**Background**

A start-up clears weeds under fruit trees for growers, and wants to end the work with a knapsack sprayer round each trunk. It needs a self-driving orchard vehicle with a robot arm, which brings a tool to each trunk and sprays the ground round it. The first machines must be with growers next season; after that it takes 25 a year.

**Goals**

- Treat at 1 km/h unattended, and travel at 4 km/h or more with a person in charge, on grass slopes of up to 10 %.
- Carry 60 litres of spray. Wet the ground on both sides of a trunk at 400 to 600 l/ha, and keep the bark dry.
- Take trunks up to 160 mm thick, and press on them with no more than 20 N.
- Arm payload 5 kg, tool included. The tool's mounting face must reach 0.8 m out from the vehicle's centreline, 0.4 m above the ground.
- Run for 2 hours on a charge at a mean draw of 850 W, on 48 V.
- Let growers' staff change the battery and controllers in the orchard with hand tools.

**Constraints**

- Vehicle without arm: at most 1.8 m long and 0.9 m wide. Nothing stands above 1.1 m while it treats a trunk.
- At most 240 kg dry; ground clearance at least 100 mm unladen.
- At a headland its outermost corner stays within 3.5 m of the turning centre, and the turf must not be torn.
- Tools fit an ISO 9409-1-50-4-M6 face.
- Unattended, a touch at either end must stop it before it pushes a person.
- Rain, dust, spray drift, roots and ruts.
- The maker is a sheet-metal and machining workshop. It has no press dies or injection moulds, and two fitters build each machine with hand tools.

# The design

**Narrow, low and kind to turf**

I size the drive at the brief's limits: 240 kg dry and 60 kg of spray. A 10 % slope takes 300 × 9.81 × 0.10 = 294 N, and rolling on grass, at an assumed 8 %, another 235 N.

Tracks or skid-steered wheels would turn on the spot, but they scrub the turf each time. I choose four lugged 4.00-8 tyres, 205 mm in radius, with steered front wheels. Hub motors would put four drives in the wet. One 1.2 kW motor on a 30:1 transaxle needs one controller and one brake. It gives 150 N m over both rear wheels, or 732 N at the ground against the 529 N needed, and 1,950 rpm gives 5 km/h. A lockable differential keeps one slipping wheel from stopping it.

The wheelbase is 850 mm and the steering range 24°, so the turning radius is about 850 / tan 24° = 1.9 m. Turning the loaded wheels at standstill takes roughly 1,470 N × 0.6 × 0.086 m = 76 N m. That is over the steering servo's rated 60 N m but under its peak of 100, so the vehicle should roll while it steers.

Double wishbones carry the front wheels; the rear axle swings as one piece on two trailing arms. Each damper has 26 mm of stroke, of which the dry robot uses 11. Longer travel would need higher wings, and a higher deck under the arm.

The frame is 3 mm S235 plate under two 30 × 30 × 3 tubes. An extrusion frame would need floor, bulkheads and shelves added; here those plates are the structure. Slotted rails lie directly over the tubes, so arm and tank load the tubes and not the 1.5 mm cover. The tank lies across the deck 164 mm behind the middle, which puts 69 % of the spray's weight on the driven axle. The arm stands at the tail and the laser scanner at the nose.

**An arm that stays under the branches**

With the flange pointing down at 0.4 m, the first wrist axis is 0.5 m up. The elbow can stand no higher above it than the forearm's length, so a forearm over about 540 mm could break the height limit. I take links of 425 and 392 mm. At that height they put the flange up to 0.89 m out.

At full reach 5 kg alone loads the shoulder with 5 × 9.81 × 0.917 = 45 N m. With the links I estimate 109 N m, or 115 with the load at the tool's centre. Base, shoulder and elbow share one joint: a 1.5 N m frameless motor on a size 25, 101:1 strain wave reducer with a crossed-roller bearing, rated 110 N m with a 150 peak. At 180°/s the motor turns at 3,030 rpm, within its 3,100. The three wrist joints use size 14, rated 14 N m with a 28 peak. With a 2.5 kg tool centred about 0.25 m off the flange axis and 2.5 kg at the flange, wrist 1 holds 2.5 × 9.81 × (0.35 + 0.10) = 11 N m, and about 2 more for the links beyond it.

A spring-applied pin brakes each rotor through a toothed star. A rigid star would stop the rotor dead and shock the reducer, so it slips between bronze washers at 2.1 N m on the large joints: 212 N m at the output, above working torque.

Joint housings are A356, sand cast on a core: 75 large ones a year suit a pattern, and milling a hollow T from solid would waste most of the block. Bores and seats are then milled. The arm tubes are drawn 6061 with turned ends, bonded and dowelled. Cups, plates and flanges are turned, each cup with its stator bore and bearing seat in one chucking. Caps are sintered PA12, which needs no mould.

**Getting hold of a trunk**

Spraying past a trunk by sensor alone leaves the nozzle's distance to chance, and a powered gripper adds a motor in the spray. I use a passive jaw: the trunk pushes between two rollers, and a rubber strap closes the jaw behind it. Opened 47°, the rollers stand 183 mm apart. The strap gives 1.0 to 1.7 N m, about 10 N at the trunk by estimate. Two dowels stop the jaw at full opening.

One nozzle hangs on each side, leaning 15° away from the bark. Together they give 0.4 l/min over 0.48 m. At 1 km/h, or 16.7 m/min, that is 0.05 l/m², or 500 l/ha.

Bars are 20 × 20 extrusion. The forks, the large plates and the rollers are varnished MDF, routed, so a damaged one is cut again from the same file. Wet MDF swells once its varnish is broken, and the forks carry the whole tool: all these parts must become a sheet that water doesn't swell, such as compact laminate. That is nearly twice as heavy as MDF, so it must be thinner to keep the tool at 2.5 kg.

**Leads, water and hands**

The 48 V, 50 Ah battery lies low between the axles and slides out through the far door on two ledges. The arm controller, vehicle controller and safety relay stand on an aluminium tray wired on the bench. It slides in from the tail, and one docking connector joins all its leads. Loose wiring would be quicker to draw, but slow to change in an orchard.

The arm's two supply cores and its data pair run inside the hollow joints. The spray hose stays outside, in saddles with two coils, because a leak inside would reach the drive boards. While it is connected, the controller must keep each joint short of a full turn.

Tyres, dampers, transaxle, servo, reducers, motors, pump and all electronics but the arm's drive boards are bought. Wishbones and uprights are milled from 6061 plate and reamed in jigs. The cover is folded DC01, TIG-welded at its corners. The HDPE tank is rotationally moulded, about the only way to a hollow 60-litre shape in these numbers.

The fitters weld, ream and coat the frame, then fit suspension, axle, power units and cover. Battery and tray slide in. Tank and sensors follow. Each arm joint is built on the bench, and the arm is joined from its base outward with its caps last. Tool and hose end the build.

**Against the brief**

- **Speed and slope:** 5 km/h against 4 and 732 N against 529, met by calculation; grip on wet grass is to be tested. With the flange 0.8 m out, the arm can follow a trunk for 2 × √(0.89² - 0.8²) = 0.78 m, or 2.8 s at 1 km/h; whether it can hook, spray and release it in that time must be worked out.
- **Spray:** 60 litres last 150 minutes at 500 l/ha, between 400 and 600: met. Dry bark is to be tested.
- **Trunks:** the 183 mm opening passes 160 mm. The 10 N press is to be tested.
- **Payload and reach:** 0.89 m against 0.8, met. With the flange pointing down, the tool's 2.5 kg and the rest at the flange, wrist 1 holds 11 + 2 = 13 N m of its 14 and the shoulder up to 109 of its 110. The masses are estimates, so the payload isn't shown until they are weighed. With all 5 kg at the tool's centre, wrist 1 holds 5 × 9.81 × 0.35 + 2 = 19 N m, over its rated 14 but under its peak: missed for long holding. The shoulder then passes its rating by 5 N m at full stretch. At 0.8 m the load and the hand, 8 kg in all, hang 0.117 m closer, which leaves it about 115 - 8 × 9.81 × 0.117 = 106 N m. Wrist 1 needs a larger joint, rated at 22 N m or more. The shoulder's last 4 N m let it weigh only about 4 / (9.81 × 0.7) = 0.6 kg more, which has to be worked out.
- **Run time:** 2,400 Wh against 1,700: met. A 40 Ah battery aged to 80 % would hold 1,536 and miss; the 50 Ah one then still holds 50 × 48 × 0.8 = 1,920 Wh. It weighs about 26 kg, so two people must lift it.
- **Field service:** battery and controllers come out by door and tail; the time is to be tested. Steering servo and spray valve still need the cover off, and before it all that stands on the deck.
- **Size:** 1,790 × 900 mm over the bumpers with the wheels straight: the length is met by 10 mm, but the width leaves nothing for tolerance, so beams and edges must be made shorter by their tolerance. At full lock the front tyres spread to about 940 mm: missed there. The inner one then reaches 482 mm from the centreline, so each front wheel must move in by at least 482 - 450 = 32 mm, together with its suspension and the frame side that carries it. What stands between the two sides, and sideways stability, must be worked out again. The elbow's highest point at a trunk is 500 + 392 + 60 = 952 mm of 1,100, met.
- **Mass:** about 227 kg dry by estimate, to be weighed.
- **Clearance:** 115 mm unladen against 100, met.
- **Turning:** the front corner runs at √((1.9 + 0.45)² + 1.32²) = 2.7 m against 3.5, met; what the tyres do to the turf is to be tested.
- **Tool face:** ISO 9409-1-50-4-M6, with four M6 holes on a 50 mm circle, met.
- **Touch:** both bumpers carry a foam contact edge, 900 mm wide, with 75 mm of overtravel. At the 0.3 m/s trip speed the robot runs 15 mm in the 50 ms before it brakes, and only the rear wheels brake. With half the weight on them and a grip of 0.4, assumed for wet grass, they give 0.2 g; a 10 % slope leaves 0.1 g of it, and the robot needs 15 + 46 = 61 mm, or 73 with the usual margin of a fifth: met by calculation. A rubber edge with 32 mm would fall 41 mm short, and at 730 mm wide it would leave 37 mm of tyre bare on each side. The braking is to be tested first; with less, the edges must yield more, and the length limit leaves only 1,800 - 1,790 = 10 mm for that. The edges reach 470 mm beyond the axles, 138 mm above the ground; whether ruts set them off is to be tested. At full lock the inner front tyre still stands 32 mm outside the edge, and a touch there stops nothing: missed until the front wheels move in.
- **Weather:** doors and hatch close on foam, and leads pass seals, glands or open grommets; to be tested.
- **Making:** the castings need a pattern and the tank a mould, but no press die or injection mould. The two fitters' hours and delivery for next season are still to be worked out.

The suspension is the weakest compromise. A full tank and hard braking leave about 3 mm of damper stroke, so a root then reaches the bump stops: the knock on frame and arm must be worked out, and wings and deck raised for more stroke if they don't bear it. The tank also hides part of the scanner's view to the rear, so unattended reversing needs a second scanner at the tail.

**Front wheels too wide, wrist 1 too weak**

The changes to front wheels, wrist 1, bumper width and MDF parts aren't yet in the model that follows. All must be made before release; without the first it may not run unattended.

design.py (build123d, millimetres) builds the pieces and their assembly, and ends with product, the parts list, where each made piece names the folder of its shop programs. Its other words: bodies: what moves as one, the first standing still; joins: how the copies of a body hold; joints: a tree, each at 0 in the pose drawn; stops: copies that meet at the end of a range; loops: pins that close a linkage; couples: gears, screws, belts and cables; rolls: how it runs on the floor; springs: their two ends; cables: drawn only; order: each copy with the way it comes from, and how far; show: about six seconds of the product at work; along: threaded on before the wire is fixed; carries: the load of its use; yearly: how many are made in a year; spec: the ratings, loads, sizes and flows of such a product; drives: what moves each axis; tools: tool points with their payload. Part 1 of 6:

FILE: design.py
"""Orchard robot: a sprung Ackermann chassis with a six-axis arm, a spray tank, a laser scanner and a trunk tool."""

import contextlib
import functools
import math
from types import SimpleNamespace

from build123d import *


# ---------------------------------------------------------------- sizes: chassis (+x is the steered end)
AXLE_X, HALF_TRACK, TYRE_R, TYRE_W, LUGS, LUG_H = 425, 350, 205, 104, 10, 17
RIM_R, RIM_T, RIM_LIP_R, RIM_HALF_W, RIM_PILOT, WHEEL_PCD, RIM_PCD = 100, 2.5, 116, 40, 56, 100, 160
BEAD_GRIP = 2.1  # a tyre is made this much under its rim
PLATE_T, FRAME_END, FRAME_LOW, FRAME_TOP = 3, 650, 115, 452.5
TUBE, TUBE_WALL, RAIL_Y = 30, 3, 175
REAR_HALF, FRONT_HALF, FRONT_TOP = 178, 100, 440
BAY_REAR, BAY_FRONT, BAY_FLOOR, BAY_HALF = -180, 100, 140, 318
REAR_SHELF_Z, SERVO_SHELF_Z, POWER_SHELF_Z, POWER_SHELF_HALF = 325, 240, 374, 190
REAR_HATCH, STRUT_H, STRUT_OFFSET, DOUBLER = (150, 322, 434), 35, 45, (80, 35, 6)
TRAY_T, TRAY_Z, TRAY_HALF, TRAY_FRONT, TRAY_TONGUE = 3, 339, 146, -250, (25, 65)
TRAY_PANEL, HATCH_SCREW = [(174, 294), (174, 420), (160, 443)], (166, 410)
# The tray's docking connector: its place on the dock plate, width and height, the pitch of its 3 x 5 leads, and how far its halves reach from the plate
DOCK_AT, DOCK_SIZE, DOCK_PITCH, DOCK_PLUG, DOCK_SOCKET, DOCK_NOSE, DOCK_SCREW_Y, DOCK_PLATE = (-286, -42, 381), (44, 68), 12, (-32, -12), (-10, 20), (32, 56, 14), 32, (360, 434)
SEAL_T, SEAL_GAP, HATCH_SEAL_W, DOOR_SEAL_W, SEAL_SPACER, POD_SEAL_BITE = 2, 1.4, 8, 6, (5.5, 12), 1.4  # spacers stop a lid when its foam is squeezed by 30%
BUMPER_RIB, CHEEK_T = (40, 6), 6
BUMPER_X, BUMPER_Z, BUMPER_LEN, BUMPER_ARM_Y, BUMPER_ARM, BUMPER_WALL, BUMPER_FOOT_T, EDGE_DEPTH, EDGE_H = 730, 178, 894, 156, 25, 2, 5, 135, 80
BUMPER_BOLTS = [(-11, 36), (11, 36)]

COVER_T, DECK_Z, CREASE_Z, DECK_HALF, CREASE_HALF = 1.5, 484, 446, 270, 328
DECK_REAR, TAIL_X, TAIL_LOW, SKIRT_LEAN = -674, -703, 371, 30
DECK_CORNER, DECK_NOSE, NOSE_HALF, NOSE_RUN = 655, 686, 208, 37
TIP_RELIEF = 5  # the wings' points are cut back, so that their bends end square
ARCH_Z, MARKER_AT, MARKER = 438, (545, 438.5), (90, 10, 5)
SKIRT = [(-668, TAIL_LOW), (-598, ARCH_Z), (-310, ARCH_Z), (-262, 416), (-200, 435), (125, 435), (180, 418), (215, ARCH_Z), (470, ARCH_Z), (495, 432), (540, 432), (565, 418), (655, 418)]
GRILLE = [(163, 444), (204, 369), (165, 341)]
GRILLE_T, GRILLE_SLOTS, GRILLE_PITCH, GRILLE_SCREW = 3, 10, 8, (120, 306)
LAMP_Y, LAMP_Z, LAMP_HOLE, HEADLAMP_Y, STOP_Y, PANEL_HOLE = 246, 408, 40, 170, 209, 22.3
DECK_SCREWS_X, DECK_SCREW_Y, SLOPE_SCREWS_X, SLOPE_SCREW_DOWN = (-635, 165, 617), 222, (-148, 135), 40
COVER_HOLE = 6.6  # M5 screws float 0.8 in the cover; their rivet nuts' holes are drilled in the welded frame, through one template
HOSE_PORT, PUMP_PORT, TOOL_HOSE_PORT, HARNESS_PORTS = (150, 62), (185, 62), (215, 235), [(401, 25 * k - 45) for k in range(5)]  # a gland for each
GLANDS = {12: (15, 6.5, 22), 16: (19, 10, 25)}  # flats, bore and height; they close on 3 to 6.5 and on 4.5 to 10 mm
GLAND_PLAY, ARM_SOCKET_H, ARM_SOCKET_BACK = 0.2, 34, 18
PORT_D = 25
POD_T, POD_TOP, POD_CREASE, POD_LOW = 2, (330, 440), (352, 323), (322, BAY_FLOOR)
POD_UPPER = [(-180, 440), (-222, 323), (168, 323), (178, 402), (100, 440)]
POD_LOWER = [(-222, 323), (-196, 210), (-186, 140), (104, 140), (124, 200), (168, 323)]
DOOR_UPPER = [(-185, 440), (-228, 323), (136, 323), (140, 392), (40, 440)]
DOOR_LOWER = [(-228, 323), (-198, 208), (80, 208), (96, 218), (136, 323)]
SILL = [(-194, 190), (-186, 140), (102, 140), (118, 190)]
LOUVRE_TIP, LOUVRE_SLOTS = (-264, 298, 398), 6
HATCH = (-152, 72, 216, 418)  # behind each door, for battery and fuses
DOOR_SCREWS, SILL_SCREWS = [(-202, 340), (124, 345)], [(-132, 165), (66, 165)]

# front suspension and steering, from the axle's centre
KINGPIN_Y, OUTER_PIVOT_Y, INNER_PIVOT_Y, PIVOT_RISE = 272, 225, 122, 55
WISHBONE_L, WISHBONE_T, WISHBONE_HALF, FORK_HALF, EYE_W = OUTER_PIVOT_Y - INNER_PIVOT_Y, 22, 54.6, 37, 18
PIN_D, BUSH_PRESS, BUSH_D, BUSH_L, BUSH_FLANGE, END_PLAY, BRACKET_PLAY = 12, 0.035, 14, 12, 1, 0.2, 0.4
# Pressed into 14 H7, a bush closes to 11.99 to 12.06. The pins are ground to 12 f7 from end to end, so they slide through it and run with 0.01 to 0.09;
# their press is in the upright, which is reamed under size. The shoulder of an ISO 7379 screw is 12 f9.
BUSH_BORE, JOURNAL_D, PIN_SEAT, SHOULDER_D = 12.06, 11.98, 11.95, 11.97
UPRIGHT_T, UPRIGHT_GAP, UPRIGHT_JAW, KNUCKLE_D, BRACKET_T, LUG_T, PIN_PLAY = 36, 52, 19, 64, 4, 5, 0.05
STEER_ARM, ACKERMANN, STEER_ARM_T, PITMAN_Y, BALL_DROP, STEER_RANGE = 82, 26, 8, 25, 20, 24
SERVO_PCD, SERVO_SCREWS = 40, [(x, y) for x in (-40, 40) for y in (-40, 40)]
HUB_START, HUB_D, HUB_FLANGE_D, HUB_FLANGE_T, HUB_BEARING, HUB_SPAN = 24, 60, 124, 10, (20, 42, 12), 44
DAMPER_L, DAMPER_STROKE, DAMPER_EYE, DAMPER_EYE_W, SPRING_SEAT, SPRING_L, SPRING_D, SPRING_WIRE = 186, 26, 22, 20, 36, 120, 46, 6.5
FRONT_DAMPER_LEAN, REAR_DAMPER_LEAN = 32, 14
# Each spring carries the dry robot as drawn: 30 N/mm and 410 N in front, 49 N/mm and 680 N behind. Sag is the stroke used up as drawn.
# Of the 15 mm that are left a full tank takes 4 and 6, and braking at the tyres' grip (0.3 g) 8 and 6 more. A wheel has 31 mm of travel in front
# and 35 behind: the wings over the tyres allow no more.
FRONT_SPRING = SimpleNamespace(name="Front spring", coils=10, free=123, sag=11)
REAR_SPRING = SimpleNamespace(name="Rear spring", coils=6, free=123, sag=11)
# rear suspension
SWING_X, SWING_Y, SWING_T, SWING_PAD, SWING_BOLTS, SWING_TAP, SWING_DAMPER = -235, 183, 22.6, 28, (-32, 32), 18, (54, 45)
# The welded frame holds the two pivots' gaps to 2 mm either way. A pack of shims on each side of each arm, 0 to 4 mm, is chosen to leave END_PLAY.
SWING_SHIM, SHIM_D = 2, 24
BATTERY, BATTERY_Z, BATTERY_LEDGE = (215, 475, 135), HATCH[2] + 2, 55
BATTERY_Y = POWER_SHELF_HALF - BATTERY[1] / 2  # its front stands under the power shelf's edge, and its length runs toward the near side
BATTERY_EARS, BATTERY_EAR_Z, BATTERY_TONGUE, BATTERY_HOOK = (-85, 85), 171, (120, 14, 3), (60, -233.5, -207.5, 5)
BATTERY_PLAY, BATTERY_DRAW, GUIDE_H, GUIDE_FLARE, BATTERY_TAB = 1, 320, 25, (28, 8), 30
BAY_X = (BAY_REAR + BAY_FRONT) / 2
BELLY_END, ISOLATOR_AT, ISOLATOR_BACK, ISOLATOR_POLE = 325, (-60, 268), 45, 5
# Electrical units: size, sockets, and place on what carries them
POWER_UNITS = {"Traction controller": ((170, 100, 55), 7, (0, -65)), "Contactor": ((60, 55, 50), 3, (-70, 85)), "Fuse holder": ((60, 26, 30), 2, (65, 112)), "Bus bar": ((112, 30, 30), 8, (60, 45)),
               "Fuse box": ((70, 26, 30), 3, (-5, 142))}
TRAY_UNITS = {"Arm controller": ((300, 150, 90), 4, (-472, 64)), "Vehicle controller": ((130, 70, 40), 7, (-400, -107)), "Safety relay": ((130, 70, 75), 10, (-564, -107))}
TURNED_UNITS = ("Vehicle controller", "Safety relay")  # all sockets on the tray look into its middle aisle
BELLY_UNITS = {"Spray valve": ((50, 40, 60), 3, (190, 45))}
LANE_Z, BATTERY_POLE = 460, (40, 100)
BULKHEAD_PORTS, END_PORTS = [(45 * k, LANE_Z) for k in range(-3, 4)], [(60, 268), (-60, 415), (60, 415)]
SHELF_PORTS, TAIL_PORTS = [(-222, -135), (-222, -90), (-222, 0)], [(-130, 463), (130, 463)]
BATTERY_CORE, MOTOR_CORE = 8.5, 7  # single cores of 16 and 10 mm2
# The diameters of the three leads in each port of a bulkhead, 0 for none
REAR_LEADS = [(MOTOR_CORE,) * 3, (4, 6, 3), (6, 6, 6), (7, BATTERY_CORE, BATTERY_CORE), (4, 4, 4), (5, 0, 0), (4, 4, 0)]
FRONT_LEADS = [(0, 0, 0), (0, 0, 3), (6, 6, 6), (6, 4, 0), (4, 0, 4), (5, 5, 5), (0, 0, 0)]
LEAD_CIRCLE, BATTERY_PORT_W = 13, 36
CABLE_SEAL = (FRONT_TOP + 1, 3, 0.4)  # a cable seal's lower edge, its thickness, and its bite on deck and tubes

# ---------------------------------------------------------------- sizes: deck
RAIL_W, RAIL_H, RAIL_ENDS, RAIL_SCREWS_X = 30, 13, (-625, 637), (-605, -330, -20, 290, 545)
SLOT_W, SLOT_LIP, SLOT_ROOM = 8.2, 2.5, (17, 6)
RAIL_TOP = DECK_Z + RAIL_H
PROFILE, PROFILE_L, ARM_X, PROFILE_OFFSET, ARM_PLATE = 40, 384, -523, 82, (204, 200, 8)
ARM_PLATE_SCREW_Y, GUSSET, GUSSET_HOLE = 82, 36, 20
ARM_PORT_D, ARM_CORES = 30, [(1.4, -1.4, 0), (0, 1.4, -1.4), (-1.4, 0, 1.4)]  # the plate's hole for the arm's lead, and where the lead's three cores lie
TANK_X, TANK_HALF, TANK_MID, TANK_TOP, TANK_STRAIGHT, TANK_WALL = -164, 178, 135, 300, 265, 4
TANK_UP, TANK_DOWN, TANK_CORNER = (170, 2.1), (146, 2.7), 3  # half height and fullness of the section; fullness of the ends
TANK_END = [(0, 335), (25, 357), (60, 374), (110, 382), (155, 382), (170, 377), (178, 365), (184, 351), (196, 343), (218, 341), (232, 338), (242, 330), (252, 323), (268, 320), (282, 315), (293, 302), (300, 284)]
SUMP, SADDLE, SADDLE_Z, NECK_Y, NECK_Z, NECK_D, FILLER_D = (88, 396, 150), (-165, 25), 272, 130, 316, 164, 120
KEEL, KEEL_ROOT = (66, RAIL_Y - RAIL_W / 2 - 3, 11), 3  # half length, half width and depth: it stands between the rails
DIMPLES_Y, DIMPLE = (-185, -95, 95, 185), (40, 44, 3)
WELL_NUT, WELL_FLANGE, GASKET_T, HOSE_D, HOSE_HOLE, DRAIN_D, STRAINER = (9.5, 14), (14, 1.6), 2, 10, 16, 16, (40, 36)
FLANK_SCREW = (-256, 183)
PUMP_AT, PUMP_SCREWS, DRAIN, SUMP_LEAN, SUMP_FLARE = (-4, -75), [(x, y) for x in (10, 70) for y in (-47, 47)], (10, 30), 7, 32
STRAP_W, STRAP_T, STRAP_LEAN, STRAP_BOLT_Z, ANCHOR_T, ANCHOR_HOLE = 25, 2, 14, 30, 3, 20
ANCHOR_LIP = (78, 44, 30)  # the height of its corner, its length from there, and its lean, which is that of the tank's flank
BASE_PLATE, BASE_PLATE_X, BASE_PLATE_SCREW_X = (262, 400, 3), 257, 116
CONVERTER, CONVERTER_AT, CONVERTER_SCREWS = (150, 210, 115), (216, -78), [(x, y) for x in (-84, 84) for y in (-70, 70)]
RECEIVER_BOX, RECEIVER_AT, RECEIVER_LID = (120, 120, 62), (212, -75), 14
BOARD, BOARD_X, BOARD_SCREW_X = (256, 392, 18), 542, 74
BOX, BOX_X, BOX_LID, BOX_SCREWS = (240, 320, 96), 544, 22, [(x, y) for x in (-80, 80) for y in (-135, 135)]
SCANNER_X, SCANNER_D, SCANNER_H, MOUNT, MOUNT_SCREW = 565, 103, 72, (150, 150, 18), 64

# ---------------------------------------------------------------- sizes: arm
BASE_HEIGHT, UPPER_ARM, FOREARM, FOREARM_OFFSET, WRIST_OFFSET, WRIST_2, WRIST_3 = 162.5, 425, 392.2, 7, 133.3, 99.7, 99.6
POSE = SimpleNamespace(base=-88, shoulder=19, elbow=-82, wrist_1=0, tool=-2)
FOOT_D, FOOT_FLANGE, FOOT_CONE, FOOT_PCD = 149, 18, 84, 132
RIM_SLANT, RATIO, SEAM_GAP, FIT, SPIGOT_PLAY, GLUE_GAP, PRESS, SEAT_GRIP, PCB_T = 20, 101, 0.5, 0.04, 0.12, 0.08, 0.03, 0.012, 1.6
BAND_PROUD, BAND_STRETCH = 1.6, 0.016
CAP_SEAL_T, CAP_GAP, CAP_LIP, CAP_PLAY, STAR_KEY, STAR_PLAY = 2, 1.35, 3, 0.4, 3, 0.2
PILOT_PLAY, PILOT_H, FLOAT_PLAY, BOND_GAP, TUBE_PIN, CORE_D, COUPLER_L = 0.02, 2, 0.01, 0.15, (4, 6), 2.2, 32
DOWEL_GRIP, DOWEL_LEAD_IN, DOWEL_PLAY = 0.02, 0.3, 0.1  # an output flange's dowels (ISO 2338 m6) are pressed into it, and slide into the circular spline
CLUTCH_T, PIN_STROKE, BRAKE_PIN_Z, OUTPUT_RING_H = 1, 3, 3, 3
TRACK_RELIEF, NOSE_GAP = 0.06, 0.5  # a seal's track is this much under size, so that what is pressed on passes over it
TOP_PLUG_R, BRAKE_PLUG_R, BRAKE_PLUG_TURN, PLUG_H = 0.5, 0.72, 34, 10  # radii as shares of a drive board's
POST_ANGLES, BRAKE_ANGLE, LEAD_ANGLE, STAR_T, STAR_TEETH = (60, 180, 300), 120, 240, 2, 6
# The disc springs of the brake's clutch and of the front bearing: bore, diameter, sheet, fitted and free height. A circlip: groove, diameter, thickness. A seal: shaft, seat, width.
# The clutch springs press with 275 and 85 N: between two bronze faces the stars slip at 2.1 and 0.37 N m, which is 210 and 37 N m at the joint,
# over the joints' peak torque and under what the reducers bear for a moment (370 and 70 N m).
# The plugs under a board: a share of its radius, and an angle. On a large joint they stand over the gap round the motor cup, which takes their leads.
# A joint stands on its seam, z = 0, with its output below
LARGE = SimpleNamespace(
    name="Large", d=118, neck_d=116, centre=64, neck=74, rim=105, top=138, wall=4.5, crown=14,
    spigot=100, spigot_l=12, band=12, count=8, gear_count=12, radial=(4, 16), screw=4, gear_screw=40, flange_screw=20,
    gear_d=110, gear_pcd=102, ring_d=86, ring_pcd=76, flex_d=62, flange=6, ring=16, brim=35, plate=38, cup=42, seat=46, ledge=58, ledge_d=90,
    cup_d=82, stator_d=76, stator_l=26, rotor_d=46, rotor_l=20, floor=76, bearing=(25, 37, 7), bearing_name="6805",
    shaft_d=28, shaft_end=22, shaft_bore=19, shaft_top=97, tube_d=18, tube_bore=14, star_d=44, ring_top=103, track=(24, 42),
    clutch=(22.4, 36, 0.6, 1, 1.6), preload=(28, 36.6, 0.4, 0.7, 1.1), clip=(21, 27, 1.2), dowel=(5, 16), nose_seal=(22, 28, 4), motor_seal=(25, 32, 4),
    post=3, post_r=49, posts=(60, 20), board_d=106, register=112, lead=2.2, lead_hole=6, bus_plug=(0.86, 0), motor_plug=(0.86, 228))
SMALL = SimpleNamespace(
    name="Small", d=77, neck_d=75, centre=51, neck=WRIST_2 - 51, rim=79, top=109, wall=4, crown=8,
    spigot=64, spigot_l=8, band=8, count=6, gear_count=6, radial=(3, 10), screw=3, gear_screw=30, flange_screw=16,
    gear_d=70, gear_pcd=64, ring_d=54, ring_pcd=45, flex_d=36, flange=4, ring=11, brim=26, plate=28.5, cup=31.5, seat=34.5, ledge=45, ledge_d=56.5,
    cup_d=54.5, stator_d=50, stator_l=22, rotor_d=28, rotor_l=16, floor=60, bearing=(17, 26, 5), bearing_name="6803",
    shaft_d=19, shaft_end=15, shaft_bore=12.6, shaft_top=77.5, tube_d=12, tube_bore=9.5, star_d=26, ring_top=81.5, track=(18, 30),
    clutch=(15.3, 20, 0.3, 0.5, 0.8), preload=(20, 25.6, 0.3, 0.5, 0.8), clip=(14.3, 18.5, 1), dowel=(3, 10), nose_seal=(15, 21, 3), motor_seal=(17, 23, 3),
    post=2.5, post_r=30.6, posts=(50, 15), board_d=67.6, register=71.5, lead=1.5, lead_hole=4.5, bus_plug=(0.78, 0), motor_plug=(0.72, LEAD_ANGLE))
LONG_NECK = WRIST_OFFSET - FOREARM_OFFSET - SMALL.centre
ELBOW = SimpleNamespace(neck_d=91, spigot=76, spigot_l=10, band=10, count=8, radial=(4, 16), neck=71, drop=LARGE.neck - FOREARM_OFFSET)
UPPER_TUBE, FOREARM_TUBE = (86, 81, 82), (72, 67, 68)  # diameter, bore as drawn, and the seat that is bored in each end
UPPER_FLARE, FOREARM_FLARE, WRIST_FLARE, TUBE_LAP, SLEEVE_WALL = 24, 18, 4, 25, 2.5
TOOL_FLANGE = SimpleNamespace(d=63, pcd=50, recess=31.5, length=WRIST_3 - SMALL.centre, cup=42, web=(20, 23), sensor=(58, 15), sensor_pcd=44)  # ISO 9409-1-50-4-M6

# ---------------------------------------------------------------- sizes: tool, from the middle of the flange's face
BAR, BOARD_T, FORK_T, WASHER_T, TOOL_PLATE_T = 20, 9, 15, 1, 2
STEM_X, STEM_END, EAR_Y, CROSS_Y, CROSS_ENDS, HINGE_X, INNER_ROLLER_X, STUD_X = -68, 106, 84, -192, (-224, 78), -184, 66, -207
ROLLER_D, TIP_ROLLER_D, ROLLER_BORE, FORK_HUB_D = 220, 150, 10.3, 64
GUIDE = [(-138, -180), (-3, -180), (-3, -273), (-136, -273)]
GUIDE_HOLLOW, GUIDE_BOLTS_X, GUIDE_POST_X = (-69, -341, 96), (-104, -52), -84
# The jaw has its own frame on its hinge bolt.
JAW_ANGLE, JAW_Y, JAW_TIP_X, TIP_ROLLER_Y = -33, -122, 364, 65
JAW_GAP, JAW_OPEN, JAW_PLAY, JAW_BUSH = 6, 47, 0.15, (12, 14, 20, 10)  # a bush's bore, seat, flange and length
STOP_PIN, STOP_SEAT, STOP_PIN_PROUD = (6, 20), 5.98, 5  # as wide as a bar's slot, whose lips back it
LINK_T, LINK_W, LINK_EYE, LINK_KNEE, LINK_FREE = 3, 10, 26, 89, 110
T_BOLT_X = 22
JAW_SCREW_TAP, TOOL_PILOT_H, VARNISH_PLAY = 11, 5, 0.15
JAW_SPIGOT_L, JAW_SLEEVE_TAPS, HINGE_WASHER = BAR - 0.5, ((8, 13), (5, 12)), (8.4, 20, 2)
CRESCENT = [(35, -43), (72, -132), (278, -132), (333, 0), (294, 72), (280, 60), (62, -14)]  # its nose, under the tip roller
CRESCENT_HOLLOW, CRESCENT_BOLTS_X, CRESCENT_HOLE_X, CRESCENT_POST = (161, 59, 128), (144, 247), 207, (68, -76)
CORNER_BOLTS, GUSSET_BOLTS = [(0, -55), (0, -80), (32, JAW_Y), (54, JAW_Y)], [(338, JAW_Y), (JAW_TIP_X, -85)]
CORNER_HOLES, GUSSET_HOLES = [(4, -98), (18, JAW_Y + 4)], [(333, -98)]
# One nozzle hangs under the stem and one under the jaw. Each throws an even 40 degree fan downward, leaning away from the trunk
NOZZLE_LEAN, NOZZLE_BODY, NOZZLE_L, NOZZLE_INLET, NOZZLE_SCREWS = 15, (24, 16, 14), 27, (18, -8), [(-7.5, 0), (7.5, 0)]
NOZZLE_FOOT, NOZZLE_SHELF, NOZZLE_REACH = (-10, 14), 54, 38
# Their hose runs on the far side of the arm, in bonded saddles. A saddle: the diameter that it sits on (0 if flat), its length and its eye
TOOL_HOSE_D, COIL_D, SADDLE_W, SADDLE_EYE, Y_PIECE = 6, 46, 24, 9, (34, 22, 11)
HOSE_SADDLES = {"Flat saddle": (0, 24, 6), "Upper arm saddle": (UPPER_TUBE[0], 30, 9), "Forearm saddle": (FOREARM_TUBE[0], 30, 6), "Tool saddle": (FORK_HUB_D, 18, 6)}

PITCH = {2: 0.4, 2.5: 0.45, 3: 0.5, 4: 0.7, 5: 0.8, 6: 1, 8: 1.25, 10: 1.5, 12: 1.75, 16: 2}
CLEAR = {2: 2.4, 2.5: 2.9, 3: 3.4, 4: 4.5, 5: 5.5, 6: 6.6, 8: 9, 10: 11}
RIVET_NUT = {4: (6, 2, 9), 5: (7, 3, 11), 6: (9, 3, 13)}  # body, sheet and length as set
UP, DOWN, SIDES = (0, 0, 1), (0, 0, -1), (-1, 1)
STANDING, HANGING, CUT = (Align.CENTER, Align.CENTER, Align.MIN), (Align.CENTER, Align.CENTER, Align.MAX), Mode.SUBTRACT


# ---------------------------------------------------------------- drawing aids
def sin(degrees):
    return math.sin(math.radians(degrees))


def cos(degrees):
    return math.cos(math.radians(degrees))


def tan(degrees):
    return math.tan(math.radians(degrees))


def aim(at, way=UP, x=None):
    """A place at a point, with its z along way."""
    return Plane(origin=at, z_dir=way, x_dir=x).location


def spots(points, z=0, way=UP):
    return [aim((x, y, z), way) for x, y in points]


def circle(d, count, start=0):
    """The points of a bolt circle."""
    return [(d / 2 * cos(start + 360 * k / count), d / 2 * sin(start + 360 * k / count)) for k in range(count)]


def mirrored(points):
    """An outline that is symmetric about x = 0, from its right half."""
    return [*points, *((-x, *rest) for x, *rest in reversed(points))]


def outline(points, plane=Plane.XY):
    """A sketch of a polygon; a third number rounds that corner."""
    if sum(a[0] * b[1] - b[0] * a[1] for a, b in zip(points, [*points[1:], points[0]])) < 0:
        points = points[::-1]
    with BuildSketch(plane) as sketch:
        Polygon(*(p[:2] for p in points), align=None)
        for x, y, radius in (p for p in points if len(p) > 2):
            fillet(sketch.vertices().sort_by_distance((x, y, 0))[0], radius)
    return sketch.sketch


def half_section(points):
    """A sketch of (radius, z) corners to revolve about z; a third number chamfers that corner."""
    corners = []
    for k, (r, z, *size) in enumerate(points):
        if not size:
            corners.append((r, z))
            continue
        for other in (points[k - 1], points[(k + 1) % len(points)]):
            share = size[0] / math.dist((r, z), other[:2])
            corners.append((r + (other[0] - r) * share, z + (other[1] - z) * share))
    return outline(corners, Plane.XZ)


def ring_section(bore, d, z0, z1, edge=0.0):
    return half_section([(r / 2, z, *([edge] if edge and r else [])) for r, z in ((bore, z0), (d, z0), (d, z1), (bore, z1))])


def disc(d, z0, z1, at=(0, 0), mode=Mode.ADD):
    with Locations((*at, z0)):
        Cylinder(d / 2, z1 - z0, align=STANDING, mode=mode)


def block(x, y, z, mode=Mode.ADD):
    with Locations((sum(x) / 2, sum(y) / 2, sum(z) / 2)):
        Box(abs(x[1] - x[0]), abs(y[1] - y[0]), abs(z[1] - z[0]), mode=mode)


def rod(d, start, end, mode=Mode.ADD):
    way = Vector(end) - Vector(start)
    with Locations(aim(start, way)):
        Cylinder(d / 2, way.length, align=STANDING, mode=mode)


def drill(d, depth, places):
    """Holes that run down from each place."""
    with Locations(*places):
        Cylinder(d / 2, depth, align=HANGING, mode=CUT)


def tap_blind(d, depth, places):
    """Blind threads, with the core hole four pitches deeper."""
    drill(d, depth, places)
    drill(round(d - PITCH[d], 2), depth + 4 * PITCH[d], places)


def countersink(screw, places):
    """Seats for ISO 10642 heads, flush at each place."""
    with Locations(*places):
        Cone(screw / 2, 1.12 * screw, 0.62 * screw, align=HANGING, mode=CUT)
        Cylinder(1.12 * screw, 1, align=STANDING, mode=CUT)


def rivet_holes(piece):
    """Holes for a piece's rivet nuts, each with a seat for the small head."""
    for d, places in RIVET_NUTS[piece].items():
        body, sheet, _ = RIVET_NUT[d]
        drill(body, sheet + 0.5, places)
        with Locations(*places):
            Cone(body / 2, body / 2 + 0.5, 0.5, align=HANGING, mode=CUT)


def rounded_rectangle(length, width, radius, plane=Plane.XY):
    with BuildSketch(plane) as sketch:
        RectangleRounded(length, width, radius)
    return sketch.sketch


def hexagon(flats, z):
    with BuildSketch(Plane.XY.offset(z)) as sketch:
        RegularPolygon(flats / 2, 6, major_radius=False)
    return sketch.sketch


def normal_of(panel):
    return sum((a.cross(b) for a, b in zip(panel, [*panel[1:], panel[0]])), Vector()).normalized()


def trimmed(panel, at, inward):
    """What is left of a panel on the inward side of a line."""
    kept = []
    for a, b in zip(panel, [*panel[1:], panel[0]]):
        da, db = (a - at).dot(inward), (b - at).dot(inward)
        if da > 0:
            kept.append(a)
        if (da > 0) != (db > 0):
            kept.append(a + (b - a) * (da / (da - db)))
    return kept


def folded(t, facing, panels, radius=None, seams=()):
    """Sheet metal, bent along the edges that its panels share. A panel is a ring of corners on the face that shows, and the
    first one looks toward facing. Seams are the panels of a neighbour that is welded on, corner to corner."""
    radius = radius or t
    rings = [[Vector(p) for p in panel] for panel in (*panels, *seams)]
    sides = lambda ring: list(zip(ring, [*ring[1:], ring[0]]))
    if normal_of(rings[0]).dot(Vector(facing)) < 0:
        rings[0].reverse()
    edges = []
    for k, ring in enumerate(rings):
        for i in range(min(k, len(panels))):
            for a, b in sides(rings[i]):
                if (a, b) in sides(ring):
                    ring.reverse()
                if (b, a) in sides(ring):
                    edges.append((i, k, a, (b - a).normalized()))
    normals, bends = [normal_of(ring) for ring in rings], []
    for i, k, a, along in edges:
        angle, inward = normals[i].get_angle(normals[k]), normals[i].cross(along)
        outside = normals[k].dot(inward) < 0
        setback = (radius + t * outside) * tan(angle / 2) if k < len(panels) else t * tan(angle / 2) + 0.05
        starts = [(i, inward), (k, along.cross(normals[k]))]
        for n, way in starts:
            rings[n] = trimmed(rings[n], a + way * setback, way)
        if k < len(panels):
            bends.append((starts, a, along, setback, angle, outside))
    solids = []
    for starts, a, along, setback, angle, outside in bends:
        spans = [[(p - a).dot(along) for p in rings[n] if abs((p - a).dot(way) - setback) < 1e-6] for n, way in starts]
        ends = [[a + way * setback + along * s for s in (max(map(min, spans)), min(map(max, spans)))] for _, way in starts]
        for (n, _), corners in zip(starts, ends):
            rings[n] = [next((corner for corner in corners if (corner - p).length < 0.3), p) for p in rings[n]]
        normal = normals[starts[0][0]]
        edge = Face(Wire.make_polygon([*ends[0], *(p - normal * t for p in reversed(ends[0]))]))
        solids.append(Solid.revolve(edge, angle, Axis(ends[0][0] - normal * (radius + t if outside else -radius), along if outside else -along)))
    solids += [Solid.extrude(Face(Wire.make_polygon(ring)), normal * -t) for ring, normal in zip(rings, normals[:len(panels)])]
    return solids[0].fuse(*solids[1:]).clean()


def strip(t, width, path):
    """A strip of sheet along y, bent to the (x, z) path of the face that shows, which looks to the left of the path."""
    (x0, z0), (x1, z1) = path[:2]
    panels = [[(*a[:1], -width / 2, a[1]), (b[0], -width / 2, b[1]), (b[0], width / 2, b[1]), (a[0], width / 2, a[1])] for a, b in zip(path, path[1:])]
    return folded(t, (z0 - z1, 0, x1 - x0), panels)


# ---------------------------------------------------------------- standard parts
def hex_socket(flats, top, depth):
    extrude(hexagon(flats, top), -depth, mode=CUT)


def shank(d, length):
    return [(0, -length), (d / 2, -length, min(0.12 * d, 0.6))]


def make_cap_screw(d, length):
    head = {2: 3.8, 2.5: 4.5, 3: 5.5, 4: 7, 5: 8.5, 6: 10, 8: 13, 10: 16}[d]
    with BuildPart() as screw:
        revolve(half_section([*shank(d, length), (d / 2, 0), (head / 2, 0), (head / 2, d, 0.1 * d), (0, d)]), Axis.Z)
        hex_socket({2: 1.5, 2.5: 2, 3: 2.5, 4: 3, 5: 4, 6: 5, 8: 6, 10: 8}[d], d, 0.55 * d)
    return screw.part


def make_button_screw(d, length):
    head, high = {4: 7.6, 5: 9.5, 6: 10.5}[d], 0.55 * d
    with BuildPart() as screw:
        revolve(half_section([*shank(d, length), (d / 2, 0), (head / 2, 0), (head / 2, 0.15 * high), (0.45 * head, 0.4 * high), (0.2 * head, high), (0, high)]), Axis.Z)
        hex_socket(0.6 * d, high, 0.3 * d)
    return screw.part


def make_countersunk_screw(d, length):
    with BuildPart() as screw:
        revolve(half_section([*shank(d, length), (d / 2, -0.62 * d), (1.12 * d, 0), (0, 0)]), Axis.Z)
        hex_socket(0.6 * d, 0, 0.44 * d)
    return screw.part


def make_set_screw(d, length):
    with BuildPart() as screw:
        revolve(half_section([*shank(d, length), (d / 2, 0), (0, 0)]), Axis.Z)
        hex_socket(0.5 * d, 0, 2)
    return screw.part


def make_rivet_nut(d):
    """As set, flush with the sheet that lies under z = 0."""
    body, sheet, length = RIVET_NUT[d]
    r, start = body / 2, d + 1 - length
    with BuildPart() as nut:
        revolve(half_section([(d / 2, -length), (r - 0.1, -length), (r - 0.1, -sheet - 1.2), (r + 1.2, -sheet - 1.2), (r + 1.2, -sheet), (r, -sheet), (r, -0.5), (r + 0.5, 0),
                              (r - 0.6, 0), (r - 0.6, start), (d / 2, start)]), Axis.Z)
    return nut.part


FLATS = {4: 7, 5: 8, 8: 13, 10: 16, 16: 24}


def make_hex_bolt(d, length):
    with BuildPart() as bolt:
        revolve(half_section([*shank(d, length), (d / 2, 0), (0, 0)]), Axis.Z)
        extrude(hexagon(FLATS[d], 0), {5: 3.5, 8: 5.3, 10: 6.4}[d])
    return bolt.part


def make_tapping_screw(d, length):
    with BuildPart() as screw:
        revolve(half_section([(0, -length), (0.1 * d, -length), (d / 2, 0.8 * d - length), (d / 2, 0), (0.95 * d, 0), (0.95 * d, 0.48 * d), (0.62 * d, 0.83 * d), (0, 0.83 * d)]), Axis.Z)
    return screw.part


def make_lock_nut(d):
    metal, high = {4: (3.2, 5), 5: (4.7, 6.2), 8: (6.8, 9.2), 10: (8.4, 11.4), 16: (14.8, 19.6)}[d]
    with BuildPart() as nut:
        extrude(hexagon(FLATS[d], 0), metal)
        disc(0.9 * FLATS[d], metal, high)
        disc(d, 0, high, mode=CUT)
    return nut.part


def make_ring(bore, d, z0, z1, edge=0.0):
    """Washers, dowels, spacers, seals and bearing rings."""
    with BuildPart() as ring:
        revolve(ring_section(bore, d, z0, z1, edge), Axis.Z)
    return ring.part


def make_dowel(d, length):
    return make_ring(0, d, 0, length, d / 10)


def make_bearing_ring(bearing, outer):
    # The row of balls is a ridge on the inner ring, which runs in the outer ring's groove
    bore, d, width = bearing
    r, (low, high) = (bore + 0.32 * (d - bore)) / 2 + 0.25 * outer, (width / 2 + s * (0.5 + 0.02 * outer) for s in SIDES)
    race = [(r, 0), (r, low), (r + 0.6, low), (r + 0.6, high), (r, high), (r, width)]
    with BuildPart() as ring:
        revolve(half_section([*race, *(((d if outer else bore) / 2, z) for z in (width, 0))]), Axis.Z)
    return ring.part


def make_shoulder_screw(shoulder):
    """ISO 7379, 12 mm shoulder, M10; its origin is under the head."""
    with BuildPart() as screw:
        revolve(half_section([*shank(10, shoulder + 16), (5, -shoulder), (SHOULDER_D / 2, -shoulder), (SHOULDER_D / 2, 0), (9, 0), (9, 9, 0.8), (0, 9)]), Axis.Z)
        hex_socket(6, 9, 5)
    return screw.part


def make_bush():
    with BuildPart() as bush:
        bore, seat = BUSH_BORE / 2, (BUSH_D + BUSH_PRESS) / 2
        revolve(half_section([(bore, BUSH_FLANGE), (10, BUSH_FLANGE), (10, 0), (seat, 0), (seat, BUSH_FLANGE - BUSH_L, 0.3), (bore, BUSH_FLANGE - BUSH_L)]), Axis.Z)
    return bush.part


def make_grommet(t, hole=PORT_D, bore=PORT_D - 4):
    """For a hole in a sheet that lies under z = 0."""
    with BuildPart() as grommet:
        r = hole / 2
        revolve(half_section([(bore / 2, 1.5), (r + 2.5, 1.5, 0.8), (r + 2.5, 0), (r, 0), (r, -t), (r + 0.7, -t), (r - 0.5, -t - 2), (bore / 2, -t - 2)]), Axis.Z)
    return grommet.part


def make_slot_nut():
    """Its top bears on the slot's lips at z = 0."""
    with BuildPart() as nut:
        block((-8, 8), (-8, 8), (-5.5, 0))
        block((-8, 8), (-3.9, 3.9), (0, 2))
        disc(6, -5.5, 2, mode=CUT)
    return nut.part


def unit_screws(size):
    return [(s * (size[0] / 2 + 8), 0) for s in SIDES]


def make_unit(size, terminals=2):
    """An electrical unit in its case, on a 3 mm foot, with its sockets along the -y side."""
    length, width, height = size
    with BuildPart() as unit:
        extrude(rounded_rectangle(length, width, 4), height)
        extrude(rounded_rectangle(length + 32, min(width, 40), 4), 3)
        drill(CLEAR[5], 3, spots(unit_screws(size), 3))
        for x in sockets(size, terminals):
            block((x - 6, x + 6), (-width / 2 - 6, -width / 2), (height / 2 - 6, height / 2 + 6))
    return unit.part


def sockets(size, terminals):
    return [size[0] * ((k + 0.5) / terminals - 0.5) for k in range(terminals)]


# ---------------------------------------------------------------- arm joints
def joint_angles(j):
    """The seam's screws lie between those of the flange."""
    return [360 * (k + 0.5) / j.count for k in range(j.count)]


def seam_screws(j):
    """The countersunk screws round a socket whose mouth is at z = 0; the band covers them."""
    r = j.neck_d / 2 - 0.5
    return [aim((r * cos(a), r * sin(a), -j.spigot_l / 2), (cos(a), sin(a), 0)) for a in joint_angles(j)]


def gear_screws(j):
    return circle(j.gear_pcd, j.gear_count, 180 / j.gear_count)


def flange_screws(j):
    return circle(j.ring_pcd, j.count)


def flange_dowels(j):
    return circle(j.ring_pcd, 2, 180 / j.count)


def post_points(j):
    return [(j.post_r * cos(a), j.post_r * sin(a)) for a in POST_ANGLES]


def lead_point(j):
    r = (j.stator_d - j.lead_hole) / 2 - 2
    return r * cos(LEAD_ANGLE), r * sin(LEAD_ANGLE)


def floor_top(j):
    return j.floor + j.bearing[2] + 2


def clutch_z(j):
    """The shaft's shoulder. On it stand a friction washer, the star, a second washer, the disc spring and the circlip."""
    return floor_top(j) + BRAKE_PIN_Z - STAR_T / 2 - CLUTCH_T


def clip_z(j):
    return clutch_z(j) + 2 * CLUTCH_T + STAR_T + j.clutch[3]


def register_floor(j):
    return round(j.rim - j.register / 2 * tan(RIM_SLANT) - CAP_LIP - 1)


def board_z(j):
    return j.seat + j.posts[0]


def cap_seat(j):
    return board_z(j) + PCB_T + j.posts[1]


def solenoid_place(j):
    return Rot(0, 0, BRAKE_ANGLE) * Pos(j.star_d / 2 + 3, 0, floor_top(j))


SOLENOID_SCREWS = [(4, -8), (4, 8)]


def neck_mouth(j, neck=None):
    return aim((neck or j.neck, 0, j.centre), (1, 0, 0), UP)


def rim_plane(j, lift=0.0):
    return Plane(origin=(0, 0, j.rim + lift), x_dir=(cos(RIM_SLANT), 0, sin(RIM_SLANT)), z_dir=(-sin(RIM_SLANT), 0, cos(RIM_SLANT)))


def socket(j, mouth):
    """Bores a socket for a spigot, with its lead-in and its screw seats."""
    with Locations(mouth):
        Cylinder(j.spigot / 2, j.spigot_l, align=HANGING, mode=CUT)
        Cone(j.spigot / 2, j.spigot / 2 + 0.5, 0.5, align=HANGING, mode=CUT)
    places = [mouth * place for place in seam_screws(j)]
    drill(CLEAR[j.radial[0]], (j.neck_d - j.spigot) / 2 + 1, places)
    countersink(j.radial[0], places)


def spigot_threads(j):
    drill(j.radial[0], j.radial[1] + 2, seam_screws(j))


def housing_skin(j, neck, stock=0.0):
    """The outside of a joint housing, with stock on its ends."""
    with BuildPart() as skin:
        disc(j.d, SEAM_GAP - stock, j.top + stock)
        rod(j.neck_d, (0, 0, j.centre), (neck + stock, 0, j.centre))
        fillet([e for e in skin.edges() if e.geom_type not in (GeomType.LINE, GeomType.CIRCLE)], j.d / 40)
        split(bisect_by=rim_plane(j, stock), keep=Keep.BOTTOM)
    return skin.part


def housing_room(j, neck, stock=0.0, prints=1.0):
    """The room inside it: gear bore, ledge, motor room, neck and the cable window between them."""
    inside, throat = j.d - 2 * j.wall, j.spigot - 6
    with BuildPart() as hollow:
        rod(throat, (j.d / 4, 0, j.centre), (neck + prints, 0, j.centre))
        disc(j.d, 0, j.top, mode=CUT)
        with BuildSketch(Plane.YZ.offset(j.d / 4)):
            with Locations((0, (j.ledge + j.centre + 0.4 * throat) / 2)):
                RectangleRounded(0.5 * throat, j.centre + 0.4 * throat - j.ledge - 2, 6)
        extrude(amount=j.d / 4 + 1)
    with BuildPart() as room:
        r, seat = j.gear_d / 2 - stock, j.seat - stock
        revolve(half_section([(0, -prints), (r, -prints), (r, seat), (j.ledge_d / 2, seat), (j.ledge_d / 2, j.ledge), (inside / 2, j.ledge), (inside / 2, j.top + prints), (0, j.top + prints)]), Axis.Z)
        for point in post_points(j):
            disc(2.7 * j.post, seat - 1, j.ledge + 1, point)
        add(hollow.part)
    return room.part


def make_housing(j, neck):
    with BuildPart() as housing:
        add(housing_skin(j, neck))
        add(housing_room(j, neck), mode=CUT)
        with Locations((0, 0, SEAM_GAP)):
            Cone(j.gear_d / 2 + 0.5, j.gear_d / 2, 0.5, align=STANDING, mode=CUT)
        disc(j.register, register_floor(j), j.top, mode=CUT)
        drill(j.screw, j.ledge - j.seat + 0.5, spots(gear_screws(j), j.seat, DOWN))
        socket(j, neck_mouth(j, neck))
    return housing.part


def make_large_housing():
    return make_housing(LARGE, LARGE.neck)


def make_small_housing():
    return make_housing(SMALL, SMALL.neck)


def make_long_neck_housing():
    return make_housing(SMALL, LONG_NECK)


def make_cap(j):
    """A crowned lid on the slanted rim, with a bead, a raised tab and three sunk screws.
    Its lip stands in the housing's bored mouth, so that a knock goes into the housing and not into the board's posts."""
    r, wall = j.d / 2, 2.5
    with BuildPart() as lip:
        disc(j.d - 2, j.rim - r, j.top)
        split(bisect_by=rim_plane(j).offset(CAP_GAP), keep=Keep.TOP)
        disc(j.register - CAP_PLAY, j.rim - r, j.top)
        split(bisect_by=rim_plane(j, -CAP_LIP), keep=Keep.TOP)
        chamfer(lip.edges().filter_by(GeomType.ELLIPSE).sort_by(lambda e: e.bounding_box().min.Z)[0], 0.4)
        split(bisect_by=rim_plane(j, CAP_LIP + 1), keep=Keep.BOTTOM)
        disc(j.board_d + 1, j.rim - r, j.top, mode=CUT)
    with BuildPart() as bead:
        disc(j.d + 2.4, j.rim - r, j.top)
        split(bisect_by=rim_plane(j, j.d / 30 + 1), keep=Keep.BOTTOM)
    with BuildPart() as cap:
        revolve(outline([(0, j.rim - r), (r, j.rim - r), (r - 1.5, j.top, j.crown), (0, j.top)], Plane.XZ), Axis.Z)
        add(bead.part)
        block((-r - 0.2, -r + 4), (-j.d / 9, j.d / 9), (j.rim - r, j.rim - r * tan(RIM_SLANT) + j.d / 4.5))
        revolve(outline([(0, j.rim - r), (r - wall, j.rim - r), (r - wall - 1.5, j.top - wall, j.crown - wall), (0, j.top - wall)], Plane.XZ), Axis.Z, mode=CUT)
        with BuildPart(mode=Mode.PRIVATE) as pillars:
            for point in post_points(j):
                disc(3.4 * j.post, cap_seat(j), j.top, point)
            revolve(outline([(0, j.rim), (r - 2, j.rim), (r - 2.5, j.top - 1, j.crown - 1), (0, j.top - 1)], Plane.XZ), Axis.Z, mode=Mode.INTERSECT)
        add(pillars.part)
        split(bisect_by=rim_plane(j).offset(CAP_GAP), keep=Keep.TOP)
        add(lip.part)
        drill(CLEAR[j.post], j.top - cap_seat(j), spots(post_points(j), j.top))
        drill(2.15 * j.post, j.top - cap_seat(j) - j.post, spots(post_points(j), j.top))
    return cap.part


def make_cap_seal(j):
    """Closed-cell EPDM foam on the slanted rim; the cap squeezes it by a third."""
    with BuildPart() as seal:
        with BuildSketch():
            for d, mode in ((j.d, Mode.ADD), (j.register + 0.5, CUT)):
                oval = [(x / cos(RIM_SLANT), y) for x, y in circle(d, 16)]
                with BuildLine(mode=Mode.PRIVATE) as edge:
                    for k in range(0, 16, 2):
                        ThreePointArc(oval[k - 2], oval[k - 1], oval[k])
                make_face(edge.edges(), mode=mode)
        extrude(amount=CAP_SEAL_T)
    return seal.part


def make_band(j):
    return make_ring(round(j.neck_d * (1 - BAND_STRETCH), 1), j.neck_d + 2 * BAND_PROUD, -j.band, 0, 0.3)


def make_motor_cup(j):
    """Holds the stator and the fixed rear bearing; the bearing plate's pilot centres it, and its flange is clamped on the housing's ledge."""
    bore, d, width = j.bearing
    step, top, r, d = j.seat + j.stator_l, floor_top(j), (j.gear_d - SPIGOT_PLAY) / 2, d - SEAT_GRIP
    with BuildPart() as cup:
        revolve(half_section([(j.stator_d / 2, j.cup, 0.5), (r, j.cup, 0.3), (r, j.seat, 0.3), (j.cup_d / 2, j.seat), (j.cup_d / 2, top, 0.5), (d / 2 - 1.5, top), (d / 2 - 1.5, top - 2),
                              (d / 2, top - 2), (d / 2, j.floor, 0.3), (j.stator_d / 2 - 1.5, j.floor), (j.stator_d / 2 - 1.5, step), (j.stator_d / 2, step)]), Axis.Z)
        drill(CLEAR[j.screw], j.seat - j.cup, spots(gear_screws(j), j.cup, DOWN))
        drill(j.post, j.seat - j.cup, spots(post_points(j), j.cup, DOWN))
        drill(j.lead_hole, top - j.floor, spots([lead_point(j)], top))
        drill(2, top - j.floor, [solenoid_place(j) * place for place in spots(SOLENOID_SCREWS)])
    return cup.part


def preload_z(j):
    return j.cup - j.bearing[2] - j.preload[3]


def motor_seal_z(j):
    return preload_z(j) - 2 - j.motor_seal[2]


def nose_z(j):
    """The rotor shaft's nose reaches through the wave generator, into a lip seal in the output flange."""
    return j.flange - j.nose_seal[2]


def make_shaft_seal(shaft, seat, width):
    """Its lip looks up, toward the grease. Two of them keep the reducer's grease from the motor, and from the shaft's bore, which leads to the dry brake and the encoders."""
    r, lip = seat / 2, (shaft - TRACK_RELIEF) / 2
    with BuildPart() as seal:
        revolve(half_section([(r, 0), (r, width), (r - 1, width), (r - 1, 1), (lip + 1.2, 1), (lip + 0.7, width - 0.4), (lip - 0.2, width - 0.9), (lip + 0.4, 0)]), Axis.Z)
    return seal.part


def make_bearing_plate(j):
    """With the lip seal in its hub it closes the motor against the gear's grease. Its rim fits the reducer's bore in the housing and its pilot the motor cup, both H7/h6.
    The front bearing floats in it, on a disc spring."""
    (bore, d, _), (_, gland, width), hub = j.bearing, j.motor_seal, motor_seal_z(j)
    floor, r, seat, pilot, top = preload_z(j), (j.gear_d - PILOT_PLAY) / 2, (d + FLOAT_PLAY) / 2, (j.stator_d - PILOT_PLAY) / 2, j.cup + PILOT_H
    with BuildPart() as plate:
        revolve(half_section([(bore / 2 + 1, hub + width), (gland / 2, hub + width), (gland / 2, hub, 0.3), (d / 2 + 3, hub, 0.5), (d / 2 + 3, j.plate), (r, j.plate, 0.3), (r, j.cup, 0.3),
                              (pilot, j.cup), (pilot, top, 0.3), (pilot - 1.8, top), (pilot - 1.8, j.cup), (seat, j.cup, 0.3), (seat, floor), (bore / 2 + 1, floor)]), Axis.Z)
        drill(CLEAR[j.screw], j.cup - j.plate, spots(gear_screws(j), j.cup))
        drill(CLEAR[j.post], j.cup - j.plate, spots(post_points(j), j.cup))
    return plate.part

def make_disc_spring(bore, d, t, fitted, free):
    """As fitted: its inner edge lies on z = 0."""
    with BuildPart() as spring:
        revolve(half_section([(bore / 2, 0), (bore / 2 + 0.5, 0), (d / 2, fitted - t), (d / 2, fitted), (d / 2 - 0.5, fitted), (bore / 2, t)]), Axis.Z)
    return spring.part


def rotor_z(j):
    return j.seat + (j.stator_l - j.rotor_l) / 2


def make_rotor_shaft(j):
    (bore, d, width), (groove, _, clip_t) = j.bearing, j.clip
    end, seat, middle, collar, start = j.shaft_end / 2 + PRESS / 2, bore / 2 + 0.005, j.shaft_d / 2 - FIT / 2, rotor_z(j) + j.rotor_l, j.flange + 1
    nose, track = (j.shaft_end - TRACK_RELIEF) / 2, (bore - TRACK_RELIEF) / 2
    with BuildPart() as shaft:
        revolve(half_section([(j.shaft_bore / 2, nose_z(j)), (nose, nose_z(j), 0.5), (nose, start - 0.5), (end, start), (end, j.ring), (track, j.ring, 0.4), (track, j.cup - width - 1),
                              (seat, j.cup - width), (seat, j.cup), (middle, j.cup, 0.3),
                              (middle, collar), (middle + 1.5, collar), (middle + 1.5, collar + 3), (middle, collar + 3), (middle, j.floor), (seat, j.floor), (seat, clutch_z(j), 0.2), (end, clutch_z(j)),
                              (end, j.shaft_top, 0.3), (j.shaft_bore / 2, j.shaft_top)]), Axis.Z)
        revolve(ring_section(groove, j.shaft_d, clip_z(j) - 0.1, clip_z(j) + clip_t), Axis.Z, mode=CUT)
        block((-j.shaft_d, j.shaft_d), (-STAR_KEY / 2, STAR_KEY / 2), (clutch_z(j), j.shaft_top), mode=CUT)
    return shaft.part


def make_brake_star(j):
    """It is free on the shaft, and is driven only by the friction washers on its two faces."""
    r = j.star_d / 2
    with BuildPart() as star:
        disc(j.star_d - 6, 0, STAR_T)
        with PolarLocations(0, STAR_TEETH, 180 / STAR_TEETH):
            block((r - 4, r - 0.2), (-2, 2), (0, STAR_T))
        disc(j.shaft_end + STAR_PLAY, 0, STAR_T, mode=CUT)
    return star.part


def make_friction_washer(j):
    """Two keys in its bore stand in the slots of the shaft's end."""
    key = (STAR_KEY - STAR_PLAY) / 2
    with BuildPart() as washer:
        disc(j.star_d - 6, 0, CLUTCH_T)
        disc(j.shaft_end + STAR_PLAY, 0, CLUTCH_T, mode=CUT)
        with PolarLocations(0, 2):
            block((j.shaft_bore / 2, j.shaft_end / 2 + 1), (-key, key), (0, CLUTCH_T))
    return washer.part


def make_circlip(j):
    """DIN 471; its lugs are left off"""
    groove, d, t = j.clip
    with BuildPart() as clip:
        revolve(ring_section(groove, d, 0, t), Axis.Z)
        block((0, d), (-1, 1), (0, t), mode=CUT)
    return clip.part


def flange_web(j):
    return j.flange - 2 * j.screw


def tube_head(j):
    return j.nose_seal[1] - 2


def dowel_seat(j):
    return j.dowel[0] - DOWEL_GRIP


def dowel_holes(d, depth, places):
    """Holes with a lead-in chamfer."""
    drill(d, depth, places)
    with Locations(*places):
        Cone(d / 2, d / 2 + DOWEL_LEAD_IN, DOWEL_LEAD_IN, align=HANGING, mode=CUT)


def make_output_flange(j):
    """Its rim is piloted on the circular spline, H7/h6; its screws hold the torque by friction, and two dowels clock it; its spigot carries the next link.
    The dowels are pressed into the bare flange, down to a flat anvil that stands in its recess."""
    r, recess, web, pilot, top = (j.spigot - SPIGOT_PLAY) / 2, j.ring_pcd / 2 + j.screw + 0.3, flange_web(j), (j.ring_d + PILOT_PLAY) / 2, j.flange + PILOT_H
    gland, bore = j.nose_seal[1] / 2, tube_head(j) / 2
    with BuildPart() as flange:
        revolve(half_section([(recess, -j.spigot_l, 0.3), (r, -j.spigot_l, 0.5), (r, top, 0.5), (pilot, top, 0.3), (pilot, j.flange), (gland, j.flange, 0.3), (gland, nose_z(j)),
                              (bore, nose_z(j)), (bore, web, 0.3), (recess, web)]), Axis.Z)
        drill(CLEAR[j.screw], j.flange - web, spots(flange_screws(j), j.flange))
        dowel_holes(dowel_seat(j), j.flange - web, spots(flange_dowels(j), j.flange))
        spigot_threads(j)
    return flange.part


def make_output_tube(j):
    """Guides the cable, and takes the output's angle to the rear."""
    r, web, head, top = j.tube_d / 2, flange_web(j), tube_head(j) / 2, nose_z(j) - NOSE_GAP
    with BuildPart() as tube:
        revolve(half_section([(j.tube_bore / 2, web - 1.5), (head + 2, web - 1.5), (head + 2, web), (head - FIT / 2, web), (head - FIT / 2, top, 0.3), (r - FIT, top),
                              (r - FIT, j.ring_top, 0.3), (j.tube_bore / 2, j.ring_top)]), Axis.Z)
    return tube.part


def roller_race(j, play):
    """The crossed rollers' track, from below to above."""
    r, z, size = j.ring_d / 2 + play, (j.ring + j.brim) / 2, j.d / 48
    return [(r, z - size), (r + size, z), (r, z + size)]


def make_bearing_outer(j):
    r = j.ring_d / 2 + 0.05
    with BuildPart() as ring:
        revolve(half_section([(r, j.ring), ((j.gear_d - PILOT_PLAY) / 2, j.ring), ((j.gear_d - PILOT_PLAY) / 2, j.brim), (r, j.brim), *roller_race(j, 0.05)[::-1]]), Axis.Z)
        drill(CLEAR[j.screw], j.brim - j.ring, spots(gear_screws(j), j.brim))
    return ring.part


def make_circular_spline(j):
    """With the output bearing's inner ring. It is ordered with two clearance holes for the flange's dowels."""
    r, teeth = j.ring_d / 2, j.flex_d / 2 + 0.1
    with BuildPart() as spline:
        revolve(half_section([(teeth, j.flange), (r, j.flange), *roller_race(j, 0), (r, j.brim - 1), (teeth + 1.5, j.brim - 1), (teeth + 1.5, j.ring), (teeth, j.ring)]), Axis.Z)
        drill(j.screw, j.flange_screw - j.screw, spots(flange_screws(j), j.flange, DOWN))
        dowel_holes(j.dowel[0] + DOWEL_PLAY, j.dowel[1] - 2 * j.screw + 1, spots(flange_dowels(j), j.flange, DOWN))
    return spline.part


def make_flexspline(j):
    r, rim = j.flex_d / 2, (j.gear_d - PILOT_PLAY) / 2
    with BuildPart() as hat:
        revolve(half_section([(r - 0.6, j.flange + 0.5), (r, j.flange + 0.5), (r, j.brim + 1), (j.ring_d / 2 + 1, j.brim + 1), (j.ring_d / 2 + 1, j.brim), (rim, j.brim), (rim, j.plate),
                              (j.ring_d / 2 + 1, j.plate), (j.ring_d / 2 + 1, j.brim + 1.6), (r - 0.6, j.brim + 1.6)]), Axis.Z)
        drill(CLEAR[j.screw], j.plate - j.brim, spots(gear_screws(j), j.plate))
    return hat.part


def make_wave_generator(j):
    with BuildPart() as cam:
        with BuildSketch(Plane.XY.offset(j.flange + 1)):
            Ellipse(j.flex_d / 2 - 0.65, j.flex_d / 2 - 1.2)
            Circle(j.shaft_end / 2, mode=CUT)
        extrude(amount=j.ring - j.flange - 1)
    return cam.part


def make_lip_seal(j):
    r, lip, top = j.gear_d / 2, (j.spigot - SPIGOT_PLAY) / 2, j.flange - 0.5
    with BuildPart() as seal:
        revolve(half_section([(r, 1), (r, top), (r - 1, top), (r - 1, 2), (lip + 1, 2), (lip + 0.6, top), (lip - 0.2, top - 0.5), (lip + 0.4, 1)]), Axis.Z)
    return seal.part


def make_stator(j):
    """A laminated ring with its potted end windings."""
    r, bore, end = j.stator_d / 2 - FIT / 2, j.rotor_d / 2 + 0.5, j.seat + j.stator_l
    with BuildPart() as stator:
        revolve(half_section([(bore + 1, j.seat - 2), (r - 2.5, j.seat - 2), (r - 2.5, j.seat), (r, j.seat), (r, end), (r - 2.5, end), (r - 2.5, end + 2), (bore + 1, end + 2), (bore, end), (bore, j.seat)]), Axis.Z)
    return stator.part


def make_rotor(j):
    return make_ring(j.shaft_d, j.rotor_d, rotor_z(j), rotor_z(j) + j.rotor_l, 0.3)


def make_motor_ring(j):
    """The motor encoder's magnet ring on its hub."""
    low, r, bore = clip_z(j) + j.clip[2], j.track[1] / 2, (j.shaft_end + GLUE_GAP) / 2
    with BuildPart() as ring:
        revolve(half_section([(bore, low), (bore + 3, low), (bore + 3, low + 1.5), (r, low + 1.5), (r, j.ring_top), (j.track[0] / 2 + 1.5, j.ring_top), (j.track[0] / 2 + 1.5, j.shaft_top), (bore, j.shaft_top)]), Axis.Z)
    return ring.part


def make_output_ring(j):
    return make_ring(j.tube_d, j.track[0], j.ring_top - OUTPUT_RING_H, j.ring_top)


def read_heads(j):
    return [(1 - j.track[0] / 2, 0), (0, j.track[1] / 2 - 2)]


def make_read_head():
    with BuildPart() as head:
        block((-2.5, 2.5), (-2, 2), (-2.5, 0))
    return head.part


PLUNGER = (5, 9)


def make_solenoid():
    with BuildPart() as solenoid:
        block((0, 14), (-5.5, 5.5), (0, 9))
        block((1, 7), (-10.5, 10.5), (0, 1))
        rod(3.06, (0, 0, BRAKE_PIN_Z), (PLUNGER[0], 0, BRAKE_PIN_Z), mode=CUT)
        rod(5.06, (PLUNGER[0] - PIN_STROKE, 0, BRAKE_PIN_Z), (PLUNGER[1], 0, BRAKE_PIN_Z), mode=CUT)
        drill(CLEAR[2], 1, spots(SOLENOID_SCREWS, 1))
    return solenoid.part


def make_brake_pin():
    """The solenoid's plunger, drawn in. Without current the solenoid's own spring pushes it between the star's teeth, 2.3 mm deep."""
    with BuildPart() as pin:
        rod(3, (-2.5, 0, BRAKE_PIN_Z), (PLUNGER[0], 0, BRAKE_PIN_Z))
        rod(5, (PLUNGER[0], 0, BRAKE_PIN_Z), (PLUNGER[1], 0, BRAKE_PIN_Z))
    return pin.part


def make_post(j, length):
    with BuildPart() as post:
        extrude(hexagon(1.65 * j.post, 0), length)
        disc(j.post, -2 * j.post, 0)
        drill(j.post, 3 * j.post, [Pos(0, 0, length)])
    return post.part


def make_drive_board(j):
    with BuildPart() as board:
        disc(j.board_d, 0, PCB_T)
        disc(j.tube_bore, 0, PCB_T, mode=CUT)
        drill(j.post + 0.2, PCB_T, spots(post_points(j), PCB_T))
    return board.part


# ---------------------------------------------------------------- arm links
FOOT_H = BASE_HEIGHT - LARGE.centre
FOOT_BOLTS, FOOT_DOWELS, FOOT_POCKET = circle(FOOT_PCD, 4, 45), circle(FOOT_PCD, 2, 90), 16
